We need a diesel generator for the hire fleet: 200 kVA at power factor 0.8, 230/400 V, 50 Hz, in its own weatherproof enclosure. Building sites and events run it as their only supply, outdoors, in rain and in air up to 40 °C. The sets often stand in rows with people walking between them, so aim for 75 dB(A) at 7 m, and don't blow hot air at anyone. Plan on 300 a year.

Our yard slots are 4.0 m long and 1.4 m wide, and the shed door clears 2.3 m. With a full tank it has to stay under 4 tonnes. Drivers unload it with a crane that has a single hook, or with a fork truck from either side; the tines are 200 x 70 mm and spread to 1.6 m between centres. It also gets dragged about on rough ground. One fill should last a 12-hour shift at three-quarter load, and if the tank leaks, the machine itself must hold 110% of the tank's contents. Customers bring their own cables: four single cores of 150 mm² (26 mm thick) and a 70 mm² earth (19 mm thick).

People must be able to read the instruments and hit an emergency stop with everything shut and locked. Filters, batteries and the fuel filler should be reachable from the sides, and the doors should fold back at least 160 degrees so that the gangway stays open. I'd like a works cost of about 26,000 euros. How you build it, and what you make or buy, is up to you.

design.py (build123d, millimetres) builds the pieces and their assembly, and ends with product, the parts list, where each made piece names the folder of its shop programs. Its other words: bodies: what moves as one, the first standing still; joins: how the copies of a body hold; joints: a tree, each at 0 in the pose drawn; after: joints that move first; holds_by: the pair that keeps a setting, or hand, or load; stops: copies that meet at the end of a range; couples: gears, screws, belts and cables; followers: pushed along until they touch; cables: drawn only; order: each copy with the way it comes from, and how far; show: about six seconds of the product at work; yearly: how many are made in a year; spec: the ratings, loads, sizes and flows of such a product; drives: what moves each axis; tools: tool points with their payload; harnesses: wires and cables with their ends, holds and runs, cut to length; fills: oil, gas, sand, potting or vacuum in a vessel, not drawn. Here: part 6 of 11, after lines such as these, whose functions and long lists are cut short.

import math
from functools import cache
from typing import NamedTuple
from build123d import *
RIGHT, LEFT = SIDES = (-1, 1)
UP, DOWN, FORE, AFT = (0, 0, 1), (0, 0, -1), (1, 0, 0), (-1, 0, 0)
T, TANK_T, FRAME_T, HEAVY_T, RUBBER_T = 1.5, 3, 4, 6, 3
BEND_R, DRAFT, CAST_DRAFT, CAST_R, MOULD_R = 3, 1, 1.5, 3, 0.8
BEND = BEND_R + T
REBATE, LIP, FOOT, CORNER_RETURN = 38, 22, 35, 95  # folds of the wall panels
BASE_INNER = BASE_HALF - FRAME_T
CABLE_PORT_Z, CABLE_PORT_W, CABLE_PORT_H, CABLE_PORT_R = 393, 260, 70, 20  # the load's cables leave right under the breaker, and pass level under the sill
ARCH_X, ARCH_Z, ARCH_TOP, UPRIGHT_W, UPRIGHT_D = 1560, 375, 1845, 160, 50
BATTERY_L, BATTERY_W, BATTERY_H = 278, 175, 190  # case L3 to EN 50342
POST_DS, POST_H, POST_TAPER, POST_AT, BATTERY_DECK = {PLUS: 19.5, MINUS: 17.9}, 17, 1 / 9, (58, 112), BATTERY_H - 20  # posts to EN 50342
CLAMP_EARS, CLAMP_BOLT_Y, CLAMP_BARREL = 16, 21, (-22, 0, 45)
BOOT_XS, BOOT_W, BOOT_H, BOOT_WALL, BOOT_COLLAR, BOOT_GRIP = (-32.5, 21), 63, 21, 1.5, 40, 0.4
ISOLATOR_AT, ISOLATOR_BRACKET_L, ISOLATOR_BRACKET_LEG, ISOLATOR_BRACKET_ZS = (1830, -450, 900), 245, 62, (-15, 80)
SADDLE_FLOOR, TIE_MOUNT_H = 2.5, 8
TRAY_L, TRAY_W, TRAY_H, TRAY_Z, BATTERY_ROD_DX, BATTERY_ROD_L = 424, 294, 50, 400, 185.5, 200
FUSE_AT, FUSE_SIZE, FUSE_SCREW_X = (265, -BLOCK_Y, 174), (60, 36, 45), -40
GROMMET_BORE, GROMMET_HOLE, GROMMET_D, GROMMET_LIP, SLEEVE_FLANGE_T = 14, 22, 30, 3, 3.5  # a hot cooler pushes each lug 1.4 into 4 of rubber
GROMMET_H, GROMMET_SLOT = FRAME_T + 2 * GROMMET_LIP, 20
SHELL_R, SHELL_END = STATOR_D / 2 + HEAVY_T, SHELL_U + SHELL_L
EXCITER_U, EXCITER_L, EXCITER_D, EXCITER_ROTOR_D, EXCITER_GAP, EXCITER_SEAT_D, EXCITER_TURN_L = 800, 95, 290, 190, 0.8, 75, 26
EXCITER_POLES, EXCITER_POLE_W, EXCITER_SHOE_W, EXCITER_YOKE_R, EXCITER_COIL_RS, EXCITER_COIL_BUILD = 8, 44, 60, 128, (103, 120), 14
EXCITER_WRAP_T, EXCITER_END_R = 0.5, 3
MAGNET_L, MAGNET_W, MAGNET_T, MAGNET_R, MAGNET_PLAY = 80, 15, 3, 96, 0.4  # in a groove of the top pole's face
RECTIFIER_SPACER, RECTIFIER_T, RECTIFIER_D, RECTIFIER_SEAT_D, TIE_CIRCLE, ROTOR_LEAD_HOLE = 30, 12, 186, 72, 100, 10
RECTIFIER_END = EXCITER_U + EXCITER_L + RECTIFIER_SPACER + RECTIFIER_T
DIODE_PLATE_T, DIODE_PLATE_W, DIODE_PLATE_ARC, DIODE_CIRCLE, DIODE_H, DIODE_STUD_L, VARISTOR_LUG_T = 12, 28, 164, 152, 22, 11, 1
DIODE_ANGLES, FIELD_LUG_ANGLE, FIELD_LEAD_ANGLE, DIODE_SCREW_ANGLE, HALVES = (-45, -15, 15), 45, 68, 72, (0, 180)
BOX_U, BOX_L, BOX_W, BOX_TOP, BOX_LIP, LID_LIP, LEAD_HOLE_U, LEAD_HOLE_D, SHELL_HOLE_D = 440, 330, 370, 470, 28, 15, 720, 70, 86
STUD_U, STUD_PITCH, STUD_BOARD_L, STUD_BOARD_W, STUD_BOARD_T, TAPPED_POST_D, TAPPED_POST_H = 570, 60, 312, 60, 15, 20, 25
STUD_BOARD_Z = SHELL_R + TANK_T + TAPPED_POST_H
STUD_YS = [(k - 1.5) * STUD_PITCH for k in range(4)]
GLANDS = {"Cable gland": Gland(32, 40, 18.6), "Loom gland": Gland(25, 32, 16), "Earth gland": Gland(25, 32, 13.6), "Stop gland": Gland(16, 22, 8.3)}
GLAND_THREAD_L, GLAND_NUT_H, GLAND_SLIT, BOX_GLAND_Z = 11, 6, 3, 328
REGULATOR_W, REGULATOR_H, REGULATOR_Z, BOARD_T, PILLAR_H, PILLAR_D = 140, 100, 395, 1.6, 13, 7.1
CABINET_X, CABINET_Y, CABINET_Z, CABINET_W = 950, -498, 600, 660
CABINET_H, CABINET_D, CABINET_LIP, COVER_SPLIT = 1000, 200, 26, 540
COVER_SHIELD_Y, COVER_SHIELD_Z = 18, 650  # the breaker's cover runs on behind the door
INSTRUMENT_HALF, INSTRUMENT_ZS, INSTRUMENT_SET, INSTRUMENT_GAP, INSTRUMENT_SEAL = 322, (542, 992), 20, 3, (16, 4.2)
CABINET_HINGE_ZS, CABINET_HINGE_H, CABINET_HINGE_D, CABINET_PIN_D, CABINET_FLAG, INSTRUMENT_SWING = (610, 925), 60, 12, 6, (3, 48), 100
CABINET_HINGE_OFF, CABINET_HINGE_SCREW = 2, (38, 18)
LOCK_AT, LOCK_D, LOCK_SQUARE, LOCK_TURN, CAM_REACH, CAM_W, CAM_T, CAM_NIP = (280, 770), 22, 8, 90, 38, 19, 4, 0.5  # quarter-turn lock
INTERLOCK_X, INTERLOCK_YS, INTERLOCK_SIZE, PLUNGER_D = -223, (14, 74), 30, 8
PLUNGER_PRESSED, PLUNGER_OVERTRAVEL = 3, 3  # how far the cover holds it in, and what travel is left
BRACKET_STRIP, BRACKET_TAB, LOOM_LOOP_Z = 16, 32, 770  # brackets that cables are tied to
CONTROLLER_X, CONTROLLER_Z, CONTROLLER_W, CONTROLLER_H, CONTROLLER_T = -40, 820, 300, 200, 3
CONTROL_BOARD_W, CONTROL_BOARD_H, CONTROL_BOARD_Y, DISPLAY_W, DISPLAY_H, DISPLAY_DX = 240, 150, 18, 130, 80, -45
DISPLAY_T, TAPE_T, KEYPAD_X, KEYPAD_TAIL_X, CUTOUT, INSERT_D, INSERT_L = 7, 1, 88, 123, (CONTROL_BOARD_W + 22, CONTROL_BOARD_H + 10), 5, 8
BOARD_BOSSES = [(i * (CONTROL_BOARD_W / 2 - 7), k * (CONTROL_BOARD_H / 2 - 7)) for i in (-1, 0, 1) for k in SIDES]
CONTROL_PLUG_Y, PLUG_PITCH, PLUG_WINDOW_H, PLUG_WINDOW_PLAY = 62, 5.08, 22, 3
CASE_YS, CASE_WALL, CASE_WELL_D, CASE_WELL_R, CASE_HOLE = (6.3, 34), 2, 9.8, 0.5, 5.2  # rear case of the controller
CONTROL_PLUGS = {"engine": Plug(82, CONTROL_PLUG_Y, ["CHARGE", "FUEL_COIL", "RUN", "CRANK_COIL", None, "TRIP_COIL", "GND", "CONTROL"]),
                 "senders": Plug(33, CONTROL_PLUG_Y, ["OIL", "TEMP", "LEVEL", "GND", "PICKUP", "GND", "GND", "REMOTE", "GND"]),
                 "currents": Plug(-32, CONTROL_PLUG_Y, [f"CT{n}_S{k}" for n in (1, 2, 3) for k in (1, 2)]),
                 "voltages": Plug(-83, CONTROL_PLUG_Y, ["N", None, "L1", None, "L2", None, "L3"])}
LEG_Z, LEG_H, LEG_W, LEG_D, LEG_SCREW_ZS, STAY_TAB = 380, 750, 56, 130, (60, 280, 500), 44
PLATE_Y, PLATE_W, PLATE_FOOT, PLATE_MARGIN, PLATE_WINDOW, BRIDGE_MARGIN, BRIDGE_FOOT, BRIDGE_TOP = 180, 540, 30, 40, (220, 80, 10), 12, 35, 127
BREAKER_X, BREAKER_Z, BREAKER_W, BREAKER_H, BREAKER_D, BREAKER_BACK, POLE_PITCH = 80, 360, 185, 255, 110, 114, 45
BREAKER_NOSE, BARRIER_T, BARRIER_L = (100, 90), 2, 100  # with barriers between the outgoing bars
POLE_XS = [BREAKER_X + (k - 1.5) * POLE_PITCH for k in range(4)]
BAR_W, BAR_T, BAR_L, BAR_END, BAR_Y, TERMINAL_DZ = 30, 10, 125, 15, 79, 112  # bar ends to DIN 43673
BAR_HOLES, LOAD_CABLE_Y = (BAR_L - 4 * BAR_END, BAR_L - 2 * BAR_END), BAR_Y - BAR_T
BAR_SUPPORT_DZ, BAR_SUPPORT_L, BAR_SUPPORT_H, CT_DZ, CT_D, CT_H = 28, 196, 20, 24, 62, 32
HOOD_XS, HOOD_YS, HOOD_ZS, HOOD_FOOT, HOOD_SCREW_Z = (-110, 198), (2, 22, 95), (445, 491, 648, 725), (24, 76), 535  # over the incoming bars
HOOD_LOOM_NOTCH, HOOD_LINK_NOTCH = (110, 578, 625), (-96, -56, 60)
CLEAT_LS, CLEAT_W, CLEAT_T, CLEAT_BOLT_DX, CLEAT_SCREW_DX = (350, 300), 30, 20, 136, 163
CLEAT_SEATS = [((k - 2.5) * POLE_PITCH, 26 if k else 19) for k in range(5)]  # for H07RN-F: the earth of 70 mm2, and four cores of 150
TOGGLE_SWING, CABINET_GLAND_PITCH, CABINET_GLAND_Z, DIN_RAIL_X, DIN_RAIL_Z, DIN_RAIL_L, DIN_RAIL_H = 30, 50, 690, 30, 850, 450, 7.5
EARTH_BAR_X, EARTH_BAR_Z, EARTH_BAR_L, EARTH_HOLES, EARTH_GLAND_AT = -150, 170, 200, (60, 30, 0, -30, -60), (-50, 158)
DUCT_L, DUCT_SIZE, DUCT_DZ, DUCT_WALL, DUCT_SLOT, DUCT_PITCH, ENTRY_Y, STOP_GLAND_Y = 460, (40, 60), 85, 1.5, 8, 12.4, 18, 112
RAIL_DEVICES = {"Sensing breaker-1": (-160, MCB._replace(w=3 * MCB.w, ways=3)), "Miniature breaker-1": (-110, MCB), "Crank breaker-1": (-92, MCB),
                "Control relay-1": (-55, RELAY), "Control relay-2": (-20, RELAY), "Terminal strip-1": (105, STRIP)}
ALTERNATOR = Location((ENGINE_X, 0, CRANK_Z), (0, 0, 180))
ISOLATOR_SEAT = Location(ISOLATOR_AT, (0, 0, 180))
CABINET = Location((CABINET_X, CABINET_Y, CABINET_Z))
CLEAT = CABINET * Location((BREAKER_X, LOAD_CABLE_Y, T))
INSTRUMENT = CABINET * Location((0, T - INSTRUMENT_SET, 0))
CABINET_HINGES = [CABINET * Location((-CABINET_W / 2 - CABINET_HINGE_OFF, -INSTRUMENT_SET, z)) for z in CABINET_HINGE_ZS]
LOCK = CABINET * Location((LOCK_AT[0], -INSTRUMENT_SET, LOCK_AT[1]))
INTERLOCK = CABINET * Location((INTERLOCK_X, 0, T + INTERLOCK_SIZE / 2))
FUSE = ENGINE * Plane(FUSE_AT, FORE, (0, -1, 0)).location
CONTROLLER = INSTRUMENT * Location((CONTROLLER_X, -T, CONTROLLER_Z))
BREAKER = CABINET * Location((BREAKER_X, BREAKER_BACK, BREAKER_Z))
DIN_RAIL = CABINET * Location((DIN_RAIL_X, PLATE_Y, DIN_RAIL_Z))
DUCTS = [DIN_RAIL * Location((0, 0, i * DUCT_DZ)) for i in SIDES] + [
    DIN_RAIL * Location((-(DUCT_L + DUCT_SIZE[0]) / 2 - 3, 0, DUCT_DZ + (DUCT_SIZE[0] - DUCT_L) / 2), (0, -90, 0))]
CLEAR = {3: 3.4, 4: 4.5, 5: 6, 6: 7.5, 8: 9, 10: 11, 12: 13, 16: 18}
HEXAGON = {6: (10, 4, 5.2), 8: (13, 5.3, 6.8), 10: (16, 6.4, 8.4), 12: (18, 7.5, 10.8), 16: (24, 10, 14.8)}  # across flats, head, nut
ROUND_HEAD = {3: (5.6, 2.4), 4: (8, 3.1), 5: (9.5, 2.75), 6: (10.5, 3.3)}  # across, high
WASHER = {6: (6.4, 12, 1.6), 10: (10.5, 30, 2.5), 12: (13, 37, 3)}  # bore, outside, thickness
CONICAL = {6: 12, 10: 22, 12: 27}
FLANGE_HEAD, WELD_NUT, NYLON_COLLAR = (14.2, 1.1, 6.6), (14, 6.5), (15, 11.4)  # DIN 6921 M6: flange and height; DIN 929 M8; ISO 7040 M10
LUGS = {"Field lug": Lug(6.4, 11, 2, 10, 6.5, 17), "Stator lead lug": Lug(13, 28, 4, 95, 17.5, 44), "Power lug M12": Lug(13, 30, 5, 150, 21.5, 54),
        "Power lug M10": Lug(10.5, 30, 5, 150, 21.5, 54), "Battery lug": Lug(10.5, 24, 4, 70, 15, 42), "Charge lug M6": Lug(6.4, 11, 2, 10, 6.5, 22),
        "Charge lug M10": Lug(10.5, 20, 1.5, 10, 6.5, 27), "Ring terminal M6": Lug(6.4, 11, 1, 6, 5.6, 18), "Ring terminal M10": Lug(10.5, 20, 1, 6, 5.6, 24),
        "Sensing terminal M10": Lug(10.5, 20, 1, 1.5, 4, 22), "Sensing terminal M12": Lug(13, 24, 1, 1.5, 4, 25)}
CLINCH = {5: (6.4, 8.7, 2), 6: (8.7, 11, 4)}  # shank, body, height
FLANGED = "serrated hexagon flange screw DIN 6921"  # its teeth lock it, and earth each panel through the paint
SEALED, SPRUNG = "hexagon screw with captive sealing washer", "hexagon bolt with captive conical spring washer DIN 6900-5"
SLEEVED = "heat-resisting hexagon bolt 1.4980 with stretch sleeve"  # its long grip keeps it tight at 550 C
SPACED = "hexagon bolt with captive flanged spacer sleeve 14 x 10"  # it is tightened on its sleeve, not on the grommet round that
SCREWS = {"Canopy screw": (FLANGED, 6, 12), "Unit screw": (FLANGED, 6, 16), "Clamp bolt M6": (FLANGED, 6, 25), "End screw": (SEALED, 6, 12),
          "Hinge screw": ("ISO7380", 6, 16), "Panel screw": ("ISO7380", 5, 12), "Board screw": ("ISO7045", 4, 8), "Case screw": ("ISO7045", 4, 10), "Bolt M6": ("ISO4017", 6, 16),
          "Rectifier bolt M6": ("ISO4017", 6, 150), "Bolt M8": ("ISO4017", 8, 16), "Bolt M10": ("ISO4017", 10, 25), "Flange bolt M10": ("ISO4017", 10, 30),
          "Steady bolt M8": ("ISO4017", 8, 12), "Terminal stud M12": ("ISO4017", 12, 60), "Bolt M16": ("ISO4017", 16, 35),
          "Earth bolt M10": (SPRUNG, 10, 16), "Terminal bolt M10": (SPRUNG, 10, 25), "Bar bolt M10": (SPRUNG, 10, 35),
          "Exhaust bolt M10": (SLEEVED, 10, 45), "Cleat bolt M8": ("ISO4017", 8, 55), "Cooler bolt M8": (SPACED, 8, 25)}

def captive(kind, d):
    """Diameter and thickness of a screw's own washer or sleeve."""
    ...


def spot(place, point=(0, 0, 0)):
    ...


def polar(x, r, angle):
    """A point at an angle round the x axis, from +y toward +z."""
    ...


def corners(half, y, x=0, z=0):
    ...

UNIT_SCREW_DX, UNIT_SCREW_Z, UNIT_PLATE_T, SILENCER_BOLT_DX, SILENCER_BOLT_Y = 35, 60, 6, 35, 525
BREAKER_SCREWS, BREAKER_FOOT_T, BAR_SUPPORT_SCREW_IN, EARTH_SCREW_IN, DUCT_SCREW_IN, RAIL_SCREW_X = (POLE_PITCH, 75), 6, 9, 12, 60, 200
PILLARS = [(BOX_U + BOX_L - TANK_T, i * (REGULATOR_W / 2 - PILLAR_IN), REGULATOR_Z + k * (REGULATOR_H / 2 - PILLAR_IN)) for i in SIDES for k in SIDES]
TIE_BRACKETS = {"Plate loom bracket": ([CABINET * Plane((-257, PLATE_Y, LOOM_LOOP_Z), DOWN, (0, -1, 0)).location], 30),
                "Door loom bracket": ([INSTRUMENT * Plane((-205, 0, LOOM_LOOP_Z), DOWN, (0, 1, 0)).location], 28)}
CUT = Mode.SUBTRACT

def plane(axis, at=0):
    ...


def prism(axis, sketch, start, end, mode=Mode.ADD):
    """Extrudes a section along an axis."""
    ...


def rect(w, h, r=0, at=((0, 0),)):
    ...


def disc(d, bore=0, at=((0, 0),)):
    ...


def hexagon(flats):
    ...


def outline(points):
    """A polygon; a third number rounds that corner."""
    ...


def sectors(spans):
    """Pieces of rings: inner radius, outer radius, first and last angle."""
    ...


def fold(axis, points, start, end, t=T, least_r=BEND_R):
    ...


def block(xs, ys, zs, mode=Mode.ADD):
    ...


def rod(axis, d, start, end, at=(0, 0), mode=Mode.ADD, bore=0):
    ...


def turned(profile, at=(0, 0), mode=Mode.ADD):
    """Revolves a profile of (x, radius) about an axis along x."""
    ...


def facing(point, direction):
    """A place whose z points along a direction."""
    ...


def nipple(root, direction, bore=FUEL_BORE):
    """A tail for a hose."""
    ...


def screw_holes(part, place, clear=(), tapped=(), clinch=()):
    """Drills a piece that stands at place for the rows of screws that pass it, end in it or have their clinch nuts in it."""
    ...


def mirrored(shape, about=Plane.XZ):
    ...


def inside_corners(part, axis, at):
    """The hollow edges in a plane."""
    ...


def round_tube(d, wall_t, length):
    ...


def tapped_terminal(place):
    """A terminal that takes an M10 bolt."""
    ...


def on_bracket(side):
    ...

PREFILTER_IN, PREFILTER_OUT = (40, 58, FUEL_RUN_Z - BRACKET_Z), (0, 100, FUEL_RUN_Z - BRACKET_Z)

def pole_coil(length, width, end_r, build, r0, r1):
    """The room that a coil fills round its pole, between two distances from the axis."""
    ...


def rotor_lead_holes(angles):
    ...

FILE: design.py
def make_exciter_magnet():
    """Starts the voltage however long the set has stood. It is magnetised through its thickness, the same way as its pole."""
    with BuildPart() as part:
        prism("Z", rect(MAGNET_L, MAGNET_W), MAGNET_R, MAGNET_R + MAGNET_T)
    return part.part


def make_exciter_pole_wrap():
    """Aramid tape round the pole, padded at its ends, with a collar on the shoe and one toward the yoke."""
    (shoe, top), t = EXCITER_COIL_RS, EXCITER_WRAP_T
    with BuildPart() as part:
        for grow, z0, z1 in ((0, shoe, top), (EXCITER_COIL_BUILD, shoe, shoe + t), (EXCITER_COIL_BUILD, top, top + t)):
            prism("Z", rect(EXCITER_L + 2 * EXCITER_END_R, EXCITER_POLE_W + 2 * (t + grow), EXCITER_END_R), z0, z1)
        prism("Z", rect(EXCITER_L, EXCITER_POLE_W), shoe, top + t, CUT)
    return part.part


def make_exciter_field_winding():
    shoe, top = EXCITER_COIL_RS
    return pole_coil(EXCITER_L, EXCITER_POLE_W + 2 * EXCITER_WRAP_T, EXCITER_END_R, EXCITER_COIL_BUILD, shoe + EXCITER_WRAP_T, top)


RECTIFIER = ALTERNATOR * Location((RECTIFIER_END, 0, 0))


def make_rectifier_disc():
    with BuildPart() as part:
        rod("X", RECTIFIER_D, -RECTIFIER_T, 0, bore=RECTIFIER_SEAT_D + 0.2)
        prism("X", rotor_lead_holes([*DIODE_ANGLES, FIELD_LEAD_ANGLE]), -RECTIFIER_T, 0, CUT)
        screw_holes(part, RECTIFIER, clear=["rectifier"], tapped=["diode plate"])
        prism("X", disc(CLEAR[6], at=[polar(0, DIODE_CIRCLE / 2, half + FIELD_LUG_ANGLE)[1:] for half in HALVES]), -RECTIFIER_T, 0, CUT)
    return part.part


def make_diode_plate():
    """Heat sink and bar for the three diodes of one polarity."""
    with BuildPart() as part:
        prism("X", sectors([((DIODE_CIRCLE - DIODE_PLATE_W) / 2, (DIODE_CIRCLE + DIODE_PLATE_W) / 2, -DIODE_PLATE_ARC / 2, DIODE_PLATE_ARC / 2)]), 0, DIODE_PLATE_T)
        prism("X", disc(6, at=[polar(0, DIODE_CIRCLE / 2, a)[1:] for a in (*DIODE_ANGLES, FIELD_LUG_ANGLE)]), 0, DIODE_PLATE_T, CUT)
        screw_holes(part, RECTIFIER, clear=["diode plate"])
    return part.part


def make_stud_diode():
    with BuildPart() as part:
        rod("Z", 6, -DIODE_STUD_L, 0)
        prism("Z", hexagon(17), 0, 4)
        rod("Z", 13, 4, 11)
        block((-3, 3), (-0.5, 0.5), (11, DIODE_H))
    return part.part


def make_varistor():
    """Bridges the two diode plates."""
    half = DIODE_CIRCLE / 2 * math.cos(math.radians(DIODE_SCREW_ANGLE))
    with BuildPart() as part:
        prism("X", rect(2 * half + 12, 12, 3), 0, VARISTOR_LUG_T)
        turned([(0, 0), (0, 12), (7, 12, 2), (7, 0)])
        prism("X", disc(WASHER[6][0], at=[(s * half, 0) for s in SIDES]), 0, VARISTOR_LUG_T, CUT)
    return part.part


@cache
def cable_lug(lug):
    """The palm lies on z = 0 about its hole, and the barrel, which the strands fill, points along x."""
    neck = 0.6 * lug.w
    with BuildPart() as part:
        prism("Z", outline([(-lug.w / 2, -lug.w / 2, lug.w / 3), (neck, -lug.w / 2), (neck + lug.d / 2, -lug.d / 4), (neck + lug.d / 2, lug.d / 4), (neck, lug.w / 2),
                            (-lug.w / 2, lug.w / 2, lug.w / 3)]), 0, lug.t)
        turned([(neck, 0), (neck, lug.d / 4), (neck + lug.d / 4, lug.d / 2), (lug.reach, lug.d / 2), (lug.reach, 0)], (0, lug.d / 2 + 0.2))
        rod("Z", lug.hole, 0, lug.t, mode=CUT)
    return part.part


def make_lead_grommet():
    with BuildPart() as part:
        rod("Z", LEAD_HOLE_D + 8, -2, TANK_T + 2, bore=LEAD_HOLE_D - 6)
        fillet(part.edges().filter_by(GeomType.CIRCLE), 1.5)
        rod("Z", LEAD_HOLE_D + 10, 0, TANK_T, bore=LEAD_HOLE_D, mode=CUT)
    return part.part


def make_terminal_box():
    y = BOX_W / 2
    with BuildPart() as part:
        fold("X", [(BOX_LIP - y, BOX_TOP), (-y, BOX_TOP), (-y, SHELL_R), (y, SHELL_R), (y, BOX_TOP), (y - BOX_LIP, BOX_TOP)], TANK_T, BOX_L - TANK_T, TANK_T)
        rod("Z", LEAD_HOLE_D, SHELL_R, SHELL_R + TANK_T, (LEAD_HOLE_U - BOX_U, 0), CUT)
        screw_holes(part, ALTERNATOR * Location((BOX_U, 0, 0)), tapped=["stud board", "box lid"])
    return part.part


def box_end(holes):
    with BuildPart() as part:
        block((0, TANK_T), (-BOX_W / 2, BOX_W / 2), (0, BOX_TOP))
        rod("X", 2 * SHELL_R, 0, TANK_T, mode=CUT)
        prism("X", holes, 0, TANK_T, CUT)
    return part.part


def gland_row(ats):
    """Holes for the single-core cables; a slit joins them, so that no ring of steel closes round one phase."""
    (first, z), (last, _) = ats[0], ats[-1]
    with BuildSketch() as sketch:
        add(disc(GLANDS["Cable gland"].hole, at=ats))
        add(rect(last - first, GLAND_SLIT, at=[((first + last) / 2, z)]))
    return sketch.sketch


def make_box_gland_wall():
    return box_end(gland_row([(y, BOX_GLAND_Z) for y in STUD_YS]))


def make_box_rear_wall():
    return box_end(disc(PILLAR_D, at=[p[1:] for p in PILLARS]))


BOX_LID = ALTERNATOR * Location((BOX_U + BOX_L / 2, 0, BOX_TOP))
STUD_BOARD = ALTERNATOR * Location((STUD_U, 0, STUD_BOARD_Z))
REGULATOR = ALTERNATOR * Plane((PILLARS[0][0] - PILLAR_H, 0, REGULATOR_Z), (0, -1, 0), AFT).location


def make_terminal_box_lid():
    y = BOX_W / 2 + BEND
    with BuildPart() as part:
        fold("X", [(y, -LID_LIP), (y, T), (-y, T), (-y, -LID_LIP)], -BOX_L / 2, BOX_L / 2)
        screw_holes(part, BOX_LID, clear=["box lid"])
    return part.part


def make_stud_board():
    with BuildPart() as part:
        prism("Z", rect(STUD_BOARD_W, STUD_BOARD_L), 0, STUD_BOARD_T)
        screw_holes(part, STUD_BOARD, clear=["stud board", "studs"])
    return part.part


def make_tapped_post():
    """Welding post, tapped M10."""
    return round_tube(TAPPED_POST_D, (TAPPED_POST_D - 10) / 2, TAPPED_POST_H)


def make_regulator_board():
    with BuildPart() as part:
        prism("Z", rect(REGULATOR_W, REGULATOR_H, 3), 0, BOARD_T)
        screw_holes(part, REGULATOR, clear=["regulator"])
    return part.part


def cable_gland(name):
    thread_d, flats, bore = GLANDS[name]
    with BuildPart() as part:
        rod("Z", thread_d, -GLAND_THREAD_L, 0)
        prism("Z", hexagon(flats), 0, GLAND_NUT_H)
        rod("Z", flats - 2, GLAND_NUT_H, thread_d)
        fillet(part.edges().sort_by(Axis.Z)[-1], thread_d / 5)
        rod("Z", bore, -GLAND_THREAD_L, thread_d, mode=CUT)
    return part.part


def gland_nut(name):
    with BuildPart() as part:
        prism("Z", hexagon(GLANDS[name].flats), 0, GLAND_NUT_H)
        rod("Z", GLANDS[name].thread, 0, GLAND_NUT_H, mode=CUT)
    return part.part


# Control cabinet: x from its middle, y back from its front, z up from its floor

CABINET_GLANDS = [(BREAKER_X + (k - 1.5) * CABINET_GLAND_PITCH, CABINET_GLAND_Z) for k in range(4)]
WIRE_Y = PLATE_Y - DIN_RAIL_H - ENTRY_Y  # the plane of the rail's terminals
SMALL_GLANDS = {"Loom gland": facing((CABINET_W / 2, WIRE_Y, DIN_RAIL_Z - DUCT_DZ), FORE), "Earth gland": facing((*EARTH_GLAND_AT, 0), DOWN),
                "Stop gland": facing((CABINET_W / 2, STOP_GLAND_Y, DIN_RAIL_Z - DUCT_DZ), FORE)}
WRAPPER_STUD = Plane((-CABINET_W / 2, 130, 100), UP, FORE).location
COVER_STUD = Plane((-270, -T, 170), UP, (0, 1, 0)).location
PANEL_STUD = Plane((-90, -INSTRUMENT_SET, 600), UP, (0, 1, 0)).location


def sheet_hole(place, d):
    extrude(place * disc(d), T, both=True, mode=CUT)


def make_cabinet_wrapper():
    x = CABINET_W / 2
    with BuildPart() as part:
        fold("Z", [(x - CABINET_LIP, 0), (x, 0), (x, CABINET_D), (-x, CABINET_D), (-x, 0), (CABINET_LIP - x, 0)], T, CABINET_H - T)
        prism("Y", gland_row(CABINET_GLANDS), CABINET_D - T, CABINET_D, CUT)
        for name in ("Loom gland", "Stop gland"):
            sheet_hole(SMALL_GLANDS[name], GLANDS[name].hole)
        sheet_hole(WRAPPER_STUD, 6)
        screw_holes(part, CABINET, clear=["mounting plate"], clinch=["cabinet", "stay", "cabinet cover", "cabinet hinge"])
    return part.part


def make_cabinet_top():
    x = CABINET_W / 2
    with BuildPart() as part:
        block((-x, x), (BEND, CABINET_D), (-T, 0))
        fold("X", [(LIP, 0), (0, 0), (0, -CABINET_LIP)], CABINET_LIP + 0.5 - x, x - CABINET_LIP - 0.5)
    return part.part


def make_cabinet_floor():
    with BuildPart() as part:
        add(mirrored(make_cabinet_top(), Plane.XY))
        prism("Z", rect(CABLE_PORT_W, CABLE_PORT_H, CABLE_PORT_R, [(BREAKER_X, LOAD_CABLE_Y)]), 0, T, CUT)
        sheet_hole(SMALL_GLANDS["Earth gland"], GLANDS["Earth gland"].hole)
        rod("Y", PLUNGER_D + 2, 0, T, (INTERLOCK_X, T + INTERLOCK_SIZE / 2), CUT)
        screw_holes(part, CABINET, clear=["interlock", "cleat"])
    return part.part


def cleat_bar(length, side):
    """Half of the clamp that takes the pull of the load's cables; aluminium, so that no steel closes round a phase."""
    with BuildPart() as part:
        block((-length / 2, length / 2), (0, side * CLEAT_W), (0, CLEAT_T))
        for x, d in CLEAT_SEATS:
            rod("Z", d, 0, CLEAT_T, (x, -side), CUT)  # shut, the halves are 2 closer than the cable is thick
    return part.part


def make_cable_cleat():
    with BuildPart() as part:
        add(cleat_bar(CLEAT_LS[0], 1))
        screw_holes(part, CLEAT, tapped=["cleat", "cleat cap"])
    return part.part


def make_cleat_cap():
    with BuildPart() as part:
        add(cleat_bar(CLEAT_LS[1], -1))
        screw_holes(part, CLEAT, clear=["cleat cap"])
    return part.part


def make_cabinet_leg_front():
    with BuildPart() as part:
        fold("Z", [(0, LEG_D), (0, 0), (LEG_W, 0)], 0, LEG_H, FRAME_T)
        screw_holes(part, Location((CABINET_X + CABINET_W / 2, -BASE_INNER, LEG_Z)), clear=["leg", "cabinet", "stay"])
    return part.part


def make_cabinet_leg_rear():
    return mirrored(make_cabinet_leg_front(), Plane.YZ)


STAY = Location((CABINET_X + CABINET_W / 2 + FRAME_T, -BASE_INNER, CABINET_Z + LEG_SCREW_ZS[-1] - STAY_TAB / 2))


def make_cabinet_stay():
    """Ties the head of the front leg to the lifting arch"""
    with BuildPart() as part:
        fold("Y", [(0, STAY_TAB), (0, 0), (ARCH_X - UPRIGHT_W / 2 - STAY.position.X, 0)], 2 * HEAVY_T, LEG_D - 2 * HEAVY_T, FRAME_T)
        screw_holes(part, STAY, clear=["stay"])
    return part.part


def make_breaker_cover():
    x, shield_x = CABINET_W / 2, CABINET_W / 2 - CABINET_LIP - BEND_R
    with BuildPart() as part:
        block((-x, x), (-T, 0), (0, COVER_SPLIT - BEND))
        fold("X", [(COVER_SHIELD_Y - T, COVER_SHIELD_Z), (COVER_SHIELD_Y - T, COVER_SPLIT), (-T, COVER_SPLIT), (-T, COVER_SPLIT - LIP)], -shield_x, shield_x)
        prism("Y", rect(BREAKER_NOSE[0] + 2, BREAKER_NOSE[1] + 2, 3, [(BREAKER_X, BREAKER_Z)]), -T, 0, CUT)
        sheet_hole(COVER_STUD, 6)
        screw_holes(part, CABINET, clear=["cabinet cover"])
    return part.part


def hood_line():
    """The hood's outside, from the mounting plate down to its apron in front of the breaker's upper terminals."""
    (apron, front, eave), (hem, shelf, knee, top) = HOOD_YS, HOOD_ZS
    return [(PLATE_Y - BEND, top), (eave, top), (front, knee), (front, shelf), (apron, shelf), (apron, hem)]


def make_bar_hood():
    """The incoming bars are live whenever the engine runs. With its two cheeks this keeps fingers and dropped tools from them when door or cover is open."""
    with BuildPart() as part:
        fold("X", hood_line(), HOOD_XS[0] + T, HOOD_XS[1] - T)
    return part.part


def hood_cheek(i):
    """With a foot on the mounting plate, and a floor that runs in to the breaker."""
    x, back, (_, front, _), shelf, (foot_w, foot_h) = HOOD_XS[i > 0], PLATE_Y - BEND, HOOD_YS, HOOD_ZS[1], HOOD_FOOT
    with BuildPart() as part:
        prism("X", outline([*hood_line()[:3], (front, shelf + BEND_R), (back, shelf + BEND_R)]), *sorted((x, x - i * T)))
        fold("Y", [(BREAKER_X + i * BREAKER_W / 2, shelf - T), (x, shelf - T), (x, shelf + LIP)][::i], front + BEND, back - BEND)
        fold("Z", [(x, PLATE_Y - LIP), (x, PLATE_Y - T), (x + i * (foot_w + T), PLATE_Y - T)][::i], HOOD_SCREW_Z - foot_h / 2, HOOD_SCREW_Z + foot_h / 2)
        screw_holes(part, CABINET, clear=["bar hood"])
    return part.part


def make_hood_cheek_rear():
    """Notched for the sensing wires and the neutral's link, more than a finger's length from any phase."""
    (loom_y, *loom_zs), (*link_xs, link_y) = HOOD_LOOM_NOTCH, HOOD_LINK_NOTCH
    with BuildPart() as part:
        add(hood_cheek(-1))
        block((HOOD_XS[0], HOOD_XS[0] + T), (loom_y, PLATE_Y), loom_zs, CUT)
        block(link_xs, (link_y, PLATE_Y), (HOOD_ZS[1] - T, HOOD_ZS[1]), CUT)
    return part.part


def make_hood_cheek_front():
    return hood_cheek(1)

def make_instrument_door():
    x, (z0, z1), rim = INSTRUMENT_HALF, INSTRUMENT_ZS, INSTRUMENT_SET - INSTRUMENT_GAP - T
    with BuildPart() as part:
        fold("Z", [(-x, rim), (-x, -T), (x, -T), (x, rim)], z0 + BEND, z1 - BEND)
        fold("X", [(rim, z1), (-T, z1), (-T, z0), (rim, z0)], BEND - x, x - BEND)
        prism("Y", rect(*CUTOUT, 3, [(CONTROLLER_X, CONTROLLER_Z)]), -T, 0, CUT)
        prism("Y", Location(LOCK_AT) * lock_section(0.3), -T, 0, CUT)
        sheet_hole(INSTRUMENT.inverse() * CABINET * PANEL_STUD, 6)
        screw_holes(part, INSTRUMENT, clinch=["controller"])
    return part.part


def make_instrument_door_seal():
    (w, t), x, z0, z1 = INSTRUMENT_SEAL, CABINET_W / 2 - BEND, INSTRUMENT_ZS[0], CABINET_H - BEND
    half = [(x, z1), (x, z0), (x - w, z0), (x - w, z1 - w)]
    with BuildPart() as part:
        prism("Y", outline(half + [(-u, v) for u, v in half[::-1]]), -t, 0)
    return part.part


def make_cabinet_hinge_leaf():
    """The half that is screwed to the cabinet's side, with two knuckles and the pin."""
    (t, reach), z, r = CABINET_FLAG, CABINET_HINGE_H / 2, CABINET_HINGE_D / 2
    with BuildPart() as part:
        block((CABINET_HINGE_OFF - t, CABINET_HINGE_OFF), (0, reach), (-z, z))
        rod("Z", 2 * r, -z, z)
        rod("Z", 2 * r + 1, -z / 2, z / 2 + 0.2, mode=CUT, bore=CABINET_PIN_D)
        screw_holes(part, CABINET_HINGES[0], clear=["cabinet hinge"])
    return part.part


def make_cabinet_hinge_strap():
    """The half that is welded to the door. Its tail meets the leaf when the door is open."""
    (t, _), z, side = CABINET_FLAG, CABINET_HINGE_H / 4, CABINET_W / 2 + CABINET_HINGE_OFF - INSTRUMENT_HALF
    with BuildPart() as part:
        rod("Z", CABINET_HINGE_D, -z, z)
        prism("Z", outline([(0, 0), (side, 0), (side, 5 * t), (side - t, 5 * t), (side - t, t), (0, t)]), -z, z)
        prism("Z", Rotation(0, 0, INSTRUMENT_SWING) * rect(t, CABINET_HINGE_D, at=[(CABINET_HINGE_OFF - 1.5 * t, CABINET_HINGE_D / 2)]), -z, z)
        rod("Z", CABINET_PIN_D + 0.1, -z, z, mode=CUT)
    return part.part


def lock_section(play=0):
    """Two flats keep the lock from turning in the door."""
    return disc(LOCK_D + play) & rect(LOCK_D - 2 + play, 2 * LOCK_D)


def make_lock_body():
    with BuildPart() as part:
        rod("Y", LOCK_D + 6, -4, 0)
        chamfer(part.edges().sort_by(Axis.Y)[0], 1)
        prism("Y", lock_section(), 0, INSTRUMENT_SET + T - 0.2)
        rod("Y", 14.1, -4, 2 * INSTRUMENT_SET, mode=CUT)
    return part.part


def make_lock_knob():
    seat = INSTRUMENT_SET + T
    with BuildPart() as part:
        rod("Y", LOCK_D, -24, -4.1)
        prism("Y", rect(8, 50, 3), -24, -8)
        rod("Y", 14, -5, seat)
        prism("Y", rect(LOCK_SQUARE, LOCK_SQUARE), seat, seat + CAM_T - CAM_NIP)
        block((-1, 1), (-24, -16), (-4, 4), CUT)
        screw_holes(part, LOCK, tapped=["lock cam"])
    return part.part


def make_lock_nut():
    with BuildPart() as part:
        prism("Y", hexagon(27), T, T + 5)
        rod("Y", LOCK_D, T, T + 5, mode=CUT)
    return part.part


def make_lock_cam():
    """Its bevelled edges draw the door onto its seal."""
    with BuildPart() as part:
        prism("Y", rect(CAM_REACH + CAM_W / 2, CAM_W, 5, [((CAM_REACH - CAM_W / 2) / 2, 0)]), 0, CAM_T)
        for s in SIDES:
            prism("X", outline([(0, s * CAM_W / 4), (0, s * CAM_W / 2), (CAM_T / 2, s * CAM_W / 2)]), LOCK_D / 2, CAM_REACH, CUT)
        prism("Y", rect(LOCK_SQUARE + 0.1, LOCK_SQUARE + 0.1), 0, CAM_T, CUT)
    return part.part


def make_cover_switch():
    """Its contact closes when the breaker's cover comes off, and feeds the shunt trip: the outgoing bars, which alone are then bare, go dead."""
    front, back = INTERLOCK_YS
    with BuildPart() as part:
        prism("Y", rect(INTERLOCK_SIZE, INTERLOCK_SIZE, 2), front, back)
        rod("Y", 2 * PLUNGER_D, front / 2, front)
        rod("Y", PLUNGER_D + 0.1, 0, 2 * front + PLUNGER_OVERTRAVEL, mode=CUT)
        screw_holes(part, INTERLOCK, tapped=["interlock"])
    return part.part


def make_cover_switch_plunger():
    with BuildPart() as part:
        rod("Y", PLUNGER_D, 0, 2 * INTERLOCK_YS[0])
        fillet(part.edges().sort_by(Axis.Y)[0], 2)
    return part.part


def make_fuse_holder():
    length, w, h = FUSE_SIZE
    with BuildPart() as part:
        prism("Z", rect(length, w, 4), 0, h)
        fillet(part.edges().group_by(Axis.Z)[-1], 2)
        prism("Z", rect(w, w - 4, 4, [(FUSE_SCREW_X + 2, 0)]), 0, SADDLE_FLOOR)
        screw_holes(part, FUSE, clear=["fuse"])
    return part.part


def tie_bracket(name, t):
    """A strip with a foot that is welded on, and a tab for the tie."""
    x, top = BRACKET_TAB / 2, TIE_BRACKETS[name][1] - t
    with BuildPart() as part:
        fold("Y", [(-x - BRACKET_TAB, 0), (-x, 0), (-x, top), (x, top)], -BRACKET_STRIP / 2, BRACKET_STRIP / 2, t)
    return part.part


def make_plate_loom_bracket():
    return tie_bracket("Plate loom bracket", TANK_T)


def make_door_loom_bracket():
    return tie_bracket("Door loom bracket", TANK_T)


def make_mounting_plate():
    x, back = PLATE_W / 2, CABINET_D - 2 * T
    with BuildPart() as part:
        fold("Z", [(-x - PLATE_FOOT, back), (-x, back), (-x, PLATE_Y), (x, PLATE_Y), (x, back), (x + PLATE_FOOT, back)], PLATE_MARGIN, CABINET_H - PLATE_MARGIN)
        prism("Y", rect(*PLATE_WINDOW, [(BREAKER_X, CABINET_GLAND_Z)]), PLATE_Y, PLATE_Y + T, CUT)
        prism("Y", disc(CLEAR[12], at=[(EARTH_BAR_X, EARTH_BAR_Z + z) for z in EARTH_HOLES]), PLATE_Y, PLATE_Y + T, CUT)
        screw_holes(part, CABINET, clinch=["mounting plate", "breaker bridge", "earth bar", "din rail", "duct", "bar hood"])
    return part.part


def make_breaker_bridge():
    x, back = BREAKER_W / 2 + BRIDGE_MARGIN, PLATE_Y - TANK_T - BREAKER_BACK
    with BuildPart() as part:
        fold("Z", [(-x - BRIDGE_FOOT, back), (-x, back), (-x, 0), (x, 0), (x, back), (x + BRIDGE_FOOT, back)],
             -TERMINAL_DZ - BAR_SUPPORT_DZ - BAR_END, BRIDGE_TOP, TANK_T)
        screw_holes(part, BREAKER, clear=["breaker bridge", "bar support"], tapped=["breaker"])
    return part.part


def make_main_breaker():
    pivot, half = 20 - BREAKER_D, math.radians(TOGGLE_SWING / 2)
    gate = [(pivot, 6 / math.cos(half)), (pivot - 40, 6 / math.cos(half) + 40 * math.tan(half))]
    with BuildPart() as part:
        prism("Y", rect(BREAKER_W, BREAKER_H, 4), -BREAKER_D, 0)
        prism("Y", rect(*BREAKER_NOSE, 3), -BREAKER_D - 10, -BREAKER_D)
        prism("Y", rect(BARRIER_T, BARRIER_L, at=[(k * POLE_PITCH, -(BREAKER_H + BARRIER_L) / 2) for k in (-1, 0, 1)]), 10 - BREAKER_D, -BAR_SUPPORT_T - 1)
        pockets = [(x - BREAKER_X, s * (TERMINAL_DZ + 4)) for x in POLE_XS for s in SIDES]
        prism("Y", rect(BAR_W + 3, 42, at=pockets), -BREAKER_D, BAR_Y + BAR_T - BREAKER_BACK, CUT)
        prism("X", outline(gate + [(y, -z) for y, z in gate[::-1]]), -12.1, 12.1, CUT)
        rod("X", 24.2, -12.1, 12.1, (pivot, 0), CUT)
        screw_holes(part, BREAKER, clear=["breaker"], tapped=["bars"])
        prism("Y", disc(11, at=[(x, z) for x, _, z in corners(BREAKER_SCREWS, 0)]), -BREAKER_D, -BREAKER_FOOT_T, CUT)
    return part.part


def make_breaker_toggle():
    with BuildPart() as part:
        rod("X", 24, -12, 12)
        prism("X", outline([(0, -6), (0, 6), (-58, 6, 3), (-58, -6, 3)]), -12, 12)
    return part.part


def make_busbar():
    with BuildPart() as part:
        block((-BAR_W / 2, BAR_W / 2), (0, BAR_T), (-BAR_END, BAR_L - BAR_END))
        prism("Y", disc(CLEAR[10], at=[(0, z) for z in (0, *BAR_HOLES)]), 0, BAR_T, CUT)
        rod("Y", CLEAR[6], 0, BAR_T, (0, BAR_SUPPORT_DZ), CUT)
    return part.part


BAR_SUPPORT = BREAKER * Location((0, 0, -TERMINAL_DZ - BAR_SUPPORT_DZ))
BAR_SUPPORT_T = BREAKER_BACK - BAR_Y - BAR_T
EARTH_BAR = CABINET * Location((EARTH_BAR_X, PLATE_Y, EARTH_BAR_Z))


def make_bar_support():
    """Takes the pull of the load's cables off the breaker's terminals."""
    with BuildPart() as part:
        prism("Y", rect(BAR_SUPPORT_L, BAR_SUPPORT_H), -BAR_SUPPORT_T, 0)
        screw_holes(part, BAR_SUPPORT, tapped=["bar support", "lower bars"])
    return part.part


def make_earth_bar():
    with BuildPart() as part:
        block((-BAR_W / 2, BAR_W / 2), (-BAR_T, 0), (-EARTH_BAR_L / 2, EARTH_BAR_L / 2))
        prism("Y", disc(10, at=[(0, z) for z in EARTH_HOLES]), -BAR_T, 0, CUT)
        screw_holes(part, EARTH_BAR, clear=["earth bar"])
    return part.part


CT_TABS = [(s * 6, -19) for s in SIDES]


def make_current_transformer():
    with BuildPart() as part:
        prism("Z", rect(POLE_PITCH - 1, CT_D, 6, [(0, BAR_T / 2)]), 0, CT_H)
        prism("Z", rect(6.3, 0.8, at=CT_TABS), CT_H, CT_H + 10)
        block((-BAR_W / 2 - 0.5, BAR_W / 2 + 0.5), (-1, BAR_T), (0, CT_H), CUT)
        rod("Y", 5, -CT_D, 0, (0, CT_H / 2), CUT)
    return part.part


def make_set_screw():
    with BuildPart() as part:
        rod("Z", 5, -30, 0)
        prism("Z", hexagon(2.5), -3, 0, CUT)
    return part.part


def make_din_rail():
    """Top-hat rail 35 x 7.5 to EN 60715."""
    half = [(13.5, 0), (13.5, -6.5), (17.5, -6.5), (17.5, -7.5), (12.5, -7.5), (12.5, -1)]
    with BuildPart() as part:
        prism("X", outline([(y, z) for z, y in half] + [(y, -z) for z, y in half[::-1]]), -DIN_RAIL_L / 2, DIN_RAIL_L / 2)
        prism("Y", rect(15, 5.3, 2.6, [(25 * k, 0) for k in range(-8, 9)]), -1, 0, CUT)
    return part.part


def rail_device(device):
    """A device with a foot for the top-hat rail, from the front face of the rail's lips."""
    w, h, shoulder, nose, ways = device
    half = [(0, 17.65), (1.2, 17.65), (1.2, 16.4), (4, 18.5), (4, h / 2), (-shoulder, h / 2), (-shoulder, 22.5), (-nose, 22.5)]
    xs = [device.terminal_x(n + 1) for n in range(ways)]
    with BuildPart() as part:
        prism("X", outline(half + [(y, -z) for y, z in half[::-1]]), -w / 2, w / 2)
        for i in SIDES:
            prism("Z", rect(4.6, 6, at=[(x, -ENTRY_Y) for x in xs]), i * (h / 2 - 12), i * h / 2, CUT)
            prism("Y", disc(4, at=[(x, i * (h / 2 - 9)) for x in xs]), -nose, -ENTRY_Y - 8, CUT)
    return part.part


def on_rail(copy):
    return DIN_RAIL * Location((RAIL_DEVICES[copy][0], -DIN_RAIL_H, 0))


def rail_devices(name):
    return [on_rail(copy) * rail_device(device) for copy, (_, device) in RAIL_DEVICES.items() if copy.startswith(name)]


def duct_section(half):
    prism("X", outline(half + [(y, -z) for y, z in half[::-1]]), -DUCT_L / 2, DUCT_L / 2)


@cache
def make_wiring_duct():
    (w, depth), t = DUCT_SIZE, DUCT_WALL
    slots = [(p.position.X, -depth / 2 - 10) for p in GridLocations(DUCT_PITCH, 0, int(DUCT_L / DUCT_PITCH) - 1, 1)]
    with BuildPart() as part:
        duct_section([(0, w / 2), (3 - depth, w / 2), (3 - depth, w / 2 + 0.7), (-depth, w / 2), (-depth, w / 2 - t), (-t, w / 2 - t)])
        prism("Z", rect(DUCT_SLOT, depth, at=slots), -w, w, CUT)
        screw_holes(part, DUCTS[0], clear=["duct"])
    return part.part


RISER_BRANCH_ZS = {"panel": 650, "bars": 600}


def make_riser_duct():
    """Its fingers are broken out where the other ducts and the looms meet it."""
    middle = spot(CABINET.inverse() * DUCTS[2]).Z
    with BuildPart() as part:
        add(make_wiring_duct())
        for z, s, slots in ((DIN_RAIL_Z + DUCT_DZ, -1, 1), (DIN_RAIL_Z - DUCT_DZ, -1, 1), (RISER_BRANCH_ZS["bars"], -1, 1), (RISER_BRANCH_ZS["panel"] + 45, 1, 4)):
            x, half = round((z - middle) / DUCT_PITCH) * DUCT_PITCH, (slots + 0.6) * DUCT_PITCH
            block((x - half, x + half), (-DUCT_SIZE[1], -10), (0, s * DUCT_SIZE[0]), CUT)
    return part.part


def make_duct_lid():
    (w, depth), t = DUCT_SIZE, DUCT_WALL
    with BuildPart() as part:
        duct_section([(-depth, w / 2 + 0.8), (3.05 - depth, w / 2 + 0.8), (3.05 - depth, w / 2 + 0.1),
                      (6 - depth, w / 2 + 0.8), (6 - depth, w / 2 + 2), (-depth - t, w / 2 + 2)])
    return part.part


def make_tie_saddle():
    with BuildPart() as part:
        prism("Z", rect(22, 16, 2), 0, TIE_MOUNT_H)
        prism("Y", rect(6, 1.5, at=[(0, TIE_MOUNT_H - 2)]), -8, 8, CUT)
        rod("Z", 10.5, SADDLE_FLOOR, TIE_MOUNT_H, mode=CUT)
        rod("Z", CLEAR[5], 0, SADDLE_FLOOR, mode=CUT)
    return part.part


def make_tie_base():
    with BuildPart() as part:
        prism("Z", rect(28, 28, 2), 0, SADDLE_FLOOR)
        prism("Z", rect(12, 12, 1), SADDLE_FLOOR, TIE_MOUNT_H)
        prism("Y", rect(6, 3, at=[(0, TIE_MOUNT_H - 3)]), -6, 6, CUT)
    return part.part


def make_controller_bezel():
    """A plate with a rim behind it that stiffens it and finds the panel's cut-out, and six bosses for the board."""
    (w, h), rim = CUTOUT, 0.6 * CONTROLLER_T
    with BuildPart() as part:
        prism("Y", rect(CONTROLLER_W, CONTROLLER_H, 10), -CONTROLLER_T, 0)
        fillet(part.edges().group_by(Axis.Y)[0], 2)
        extrude(-plane("Y") * rect(w - 2, h - 2, 4), 2 * CONTROLLER_T, taper=DRAFT)
        extrude(-plane("Y") * rect(w - 2 - 2 * rim, h - 2 - 2 * rim, 3), 2 * CONTROLLER_T, taper=-DRAFT, mode=CUT)
        extrude(-plane("Y") * disc(2 * INSERT_D, at=BOARD_BOSSES), CONTROL_BOARD_Y, taper=DRAFT)
        extrude(plane("Y", CONTROL_BOARD_Y) * disc(INSERT_D, at=BOARD_BOSSES), CONTROL_BOARD_Y, taper=0.6 * DRAFT, mode=CUT)
        fillet(inside_corners(part, "Y", 0), MOULD_R)
        prism("Y", rect(DISPLAY_W - 10, DISPLAY_H - 10, 2, [(DISPLAY_DX, 0)]), -CONTROLLER_T, 0, CUT)
        prism("Y", rect(3, 14, 1, [(KEYPAD_TAIL_X, 0)]), -CONTROLLER_T, 0, CUT)
        screw_holes(part, CONTROLLER, clear=["controller"])
    return part.part


def controller_case_body(inset):
    """The case's outside, or the room in it, with a well over each boss of the bezel."""
    (w, h), (rim, back), floor = CUTOUT, CASE_YS, CONTROL_BOARD_Y + BOARD_T + CASE_WALL
    with BuildPart() as part:
        extrude(-plane("Y", rim) * rect(w - 2 - 2 * inset, h - 2 - 2 * inset, 5 - inset), back - inset - rim, taper=DRAFT)
        fillet(part.edges().group_by(Axis.Y)[-1], MOULD_R + CASE_WALL - inset)
        extrude(-plane("Y", floor - inset) * disc(CASE_WELL_D + 2 * inset, at=BOARD_BOSSES), back, taper=-DRAFT, mode=CUT)
        fillet(part.edges().filter_by(lambda edge: edge.is_closed), CASE_WELL_R)
    return part.part


def make_controller_case():
    """Shuts the board in, so that no finger reaches its 400 V. The four plugs fill its windows"""
    back = CASE_YS[1]
    with BuildPart() as part:
        add(controller_case_body(0))
        add(controller_case_body(CASE_WALL), mode=CUT)
        for plug in CONTROL_PLUGS.values():
            prism("Y", rect(len(plug.nets) * PLUG_PITCH + PLUG_WINDOW_PLAY, PLUG_WINDOW_H, 1, [(plug.x, -plug.y)]), back - CASE_WALL, back, CUT)
        prism("Y", disc(CASE_HOLE, at=BOARD_BOSSES), CONTROL_BOARD_Y, back, CUT)
    return part.part


def make_display_tape():
    with BuildPart() as part:
        prism("Y", rect(DISPLAY_W, DISPLAY_H), 0, TAPE_T)
        prism("Y", rect(DISPLAY_W - 9, DISPLAY_H - 9), 0, TAPE_T, CUT)
    return part.part


def make_display():
    with BuildPart() as part:
        prism("Y", rect(DISPLAY_W, DISPLAY_H), 0, DISPLAY_T)
    return part.part


def make_keypad():
    with BuildPart() as part:
        prism("Y", rect(80, 130, 5), -0.8, 0)
        prism("Y", disc(22, at=[(s * 19, 40 * k) for s in SIDES for k in (-1, 0, 1)]), -1.6, -0.8)
    return part.part


CONTROL_BOARD = CONTROLLER * Location((0, CONTROL_BOARD_Y, 0), (-90, 0, 0))


def make_control_board():
    with BuildPart() as part:
        prism("Z", rect(CONTROL_BOARD_W, CONTROL_BOARD_H, 3), 0, BOARD_T)
        screw_holes(part, CONTROL_BOARD, clear=["control board"])
    return part.part


# Batteries and fuel filter

def battery_post(pole, mode=Mode.ADD):
    Cone(POST_DS[pole] / 2, (POST_DS[pole] - POST_H * POST_TAPER) / 2, POST_H, align=(Align.CENTER, Align.CENTER, Align.MIN), mode=mode)


def make_battery():
    with BuildPart() as part:
        prism("Z", rect(BATTERY_W, BATTERY_L, 6), 0, BATTERY_H)
        for pole in POST_DS:
            block((25, BATTERY_W), (pole * 80, pole * BATTERY_L), (BATTERY_DECK, BATTERY_H), CUT)
            with Locations((POST_AT[0], pole * POST_AT[1], BATTERY_DECK)):
                battery_post(pole)
    return part.part


def post_clamp(pole):
    """A slit collar for the post, with an upright barrel for the cable."""
    lug, (x, _, top) = LUGS["Battery lug"], CLAMP_BARREL
    with BuildPart() as part:
        rod("Z", 28, 1, POST_H - 1)
        block((-CLAMP_EARS / 2, CLAMP_EARS / 2), (0, pole * (CLAMP_BOLT_Y + 7)), (1, POST_H - 1))
        block((x, 0), (-6, 6), (1, POST_H - 1))
        rod("Z", lug.d, 1, top, (x, 0))
        battery_post(pole, CUT)
        block((-1, 1), (0, pole * 2 * CLAMP_BOLT_Y), (0, POST_H), CUT)
        rod("X", WASHER[6][0], -CLAMP_EARS, CLAMP_EARS, (pole * CLAMP_BOLT_Y, POST_H / 2), CUT)
    return part.part


def make_terminal_boot():
    """Covers a post with its clamp and bolt, and grips the cable's barrel."""
    (x0, x1), t, barrel = BOOT_XS, BOOT_WALL, LUGS["Battery lug"].d
    with BuildPart() as part:
        prism("Z", rect(x1 - x0, BOOT_W, 6, [((x0 + x1) / 2, 0)]), 0, BOOT_H)
        fillet(part.edges().group_by(Axis.Z)[-1], t)
        rod("Z", barrel + 2 * t, BOOT_H, BOOT_COLLAR, CLAMP_BARREL[:2])
        prism("Z", rect(x1 - x0 - 2 * t, BOOT_W - 2 * t, 6 - t, [((x0 + x1) / 2, 0)]), 0, BOOT_H - t, CUT)
        rod("Z", barrel - BOOT_GRIP, 0, BOOT_COLLAR, CLAMP_BARREL[:2], CUT)
    return part.part


def make_battery_clamp():
    with BuildPart() as part:
        fold("X", [(-22, 20), (-22, 0), (22, 0), (22, 20)], -BATTERY_ROD_DX - 18, BATTERY_ROD_DX + 18, TANK_T)
        prism("Z", disc(CLEAR[10], at=[(s * BATTERY_ROD_DX, 0) for s in SIDES]), 0, TANK_T, CUT)
    return part.part


ISOLATOR_POLES = [(s * 19, 30, -32) for s in SIDES]
ISOLATOR_KNOB_AT, ISOLATOR_TURN = (0, 50, 5), 90


def make_battery_isolator():
    _, face, z = ISOLATOR_KNOB_AT
    with BuildPart() as part:
        prism("Y", rect(94, 110, 8, [(0, 20)]), 0, UNIT_PLATE_T)
        prism("Y", rect(70, 70, 8, [(0, z)]), UNIT_PLATE_T, face)
        rod("Y", 12.2, face - 15, face, (0, z), CUT)
        for at in ISOLATOR_POLES:
            tapped_terminal(facing(at, DOWN))
        screw_holes(part, ISOLATOR_SEAT, clear=["isolator"])
    return part.part


ISOLATOR_BRACKET = Location((ARCH_X + UPRIGHT_W / 2, *ISOLATOR_AT[1:]))


def make_isolator_bracket():
    """Welded to the lifting arch; it holds the isolator in the right engine door's opening, facing out."""
    with BuildPart() as part:
        fold("Z", [(ISOLATOR_BRACKET_L, HEAVY_T), (0, HEAVY_T), (0, -ISOLATOR_BRACKET_LEG)], *ISOLATOR_BRACKET_ZS, HEAVY_T)
        screw_holes(part, ISOLATOR_BRACKET, tapped=["isolator"])
    return part.part


def make_isolator_knob():
    with BuildPart() as part:
        rod("Y", 12, -15, 0)
        rod("Y", 44, 0, 5)
        prism("Y", rect(14, 60, 6), 0, 22)
    return part.part


def make_fuel_prefilter():
    with BuildPart() as part:
        prism("Y", rect(94, 60, 6, [(0, 45)]), 0, UNIT_PLATE_T)
        block((-40, 40), (6, 100), (15, 45))
        nipple(PREFILTER_IN, FORE)
        nipple(PREFILTER_OUT, (0, 1, 0))
        rod("Z", 88, -110, 15, (0, 58))
        rod("Z", 70, -165, -110, (0, 58))
        rod("Z", 16, -185, -165, (0, 58))
        rod("Z", 64, -160, 12, (0, 58), CUT)
        block((16, 37), (52, 64), (0, PREFILTER_IN[2] + 6), CUT)
        block((-6, 6), (52, 97), (0, PREFILTER_OUT[2] + 6), CUT)
        screw_holes(part, on_bracket(LEFT), clear=["prefilter"])
    return part.part


# Standard fasteners

@cache
def make_screw(name):
    kind, d, length = SCREWS[name]
    with BuildPart() as part:
        rod("Z", d, -length, 0)
        chamfer(part.edges().sort_by(Axis.Z)[0], 0.5)
        if kind in (SEALED, SPRUNG, SLEEVED, SPACED):
            across, t = captive(kind, d)
            rod("Z", across, -t, 0)
        if kind == SPACED:
            rod("Z", GROMMET_BORE, -SLEEVE_FLANGE_T - GROMMET_H, 0)
        if kind == FLANGED:
            across, t, high = FLANGE_HEAD
            rod("Z", across, 0, t)
            prism("Z", hexagon(HEXAGON[d][0]), 0, high)
        elif kind in ("ISO4017", SEALED, SPRUNG, SLEEVED, SPACED):
            prism("Z", hexagon(HEXAGON[d][0]), 0, HEXAGON[d][1])
        else:
            across, high = ROUND_HEAD[d]
            rod("Z", across, 0, high)
            fillet(part.edges().sort_by(Axis.Z)[-1], high * 0.8)
            prism("Z", hexagon(0.6 * d), high / 3, high, CUT)
    return part.part


@cache
def make_nut(d):
    with BuildPart() as part:
        prism("Z", hexagon(HEXAGON[d][0]), 0, HEXAGON[d][2])
        rod("Z", d, 0, HEXAGON[d][2], mode=CUT)
    return part.part


def make_terminal_nut(d):
    with BuildPart() as part:
        add(make_nut(d))
        rod("Z", CONICAL[d], -WASHER[d][2], 0, bore=WASHER[d][0])
    return part.part


def make_battery_nut():
    across, high = NYLON_COLLAR
    with BuildPart() as part:
        add(make_nut(10))
        rod("Z", across, HEXAGON[10][2], high)
        chamfer(part.edges().sort_by(Axis.Z)[-1], 1)
        rod("Z", 10, 0, high, mode=CUT)
    return part.part


def make_weld_nut():
    flats, high = WELD_NUT
    with BuildPart() as part:
        prism("Z", hexagon(flats), 0, high)
        rod("Z", 8, 0, high, mode=CUT)
    return part.part


def make_washer(d):
    bore, outside, t = WASHER[d]
    return round_tube(outside, (outside - bore) / 2, t)


def make_clinch_stud():
    with BuildPart() as part:
        rod("Z", 6, 0, 15)
        chamfer(part.edges().sort_by(Axis.Z)[-1], 0.6)
    return part.part


def make_insert():
    with BuildPart() as part:
        rod("Z", INSERT_D, -INSERT_L, 0, bore=4)
    return part.part


@cache
def make_clinch_nut(d):
    shank, body, high = CLINCH[d]
    with BuildPart() as part:
        rod("Z", shank, -0.9, 0, bore=d)
        rod("Z", body, 0, high, bore=d)
    return part.part


def make_threaded_rod():
    with BuildPart() as part:
        rod("Z", 10, -BATTERY_ROD_L, 0)
    return part.part


def placed(piece, places):
    return [place * piece for place in places]
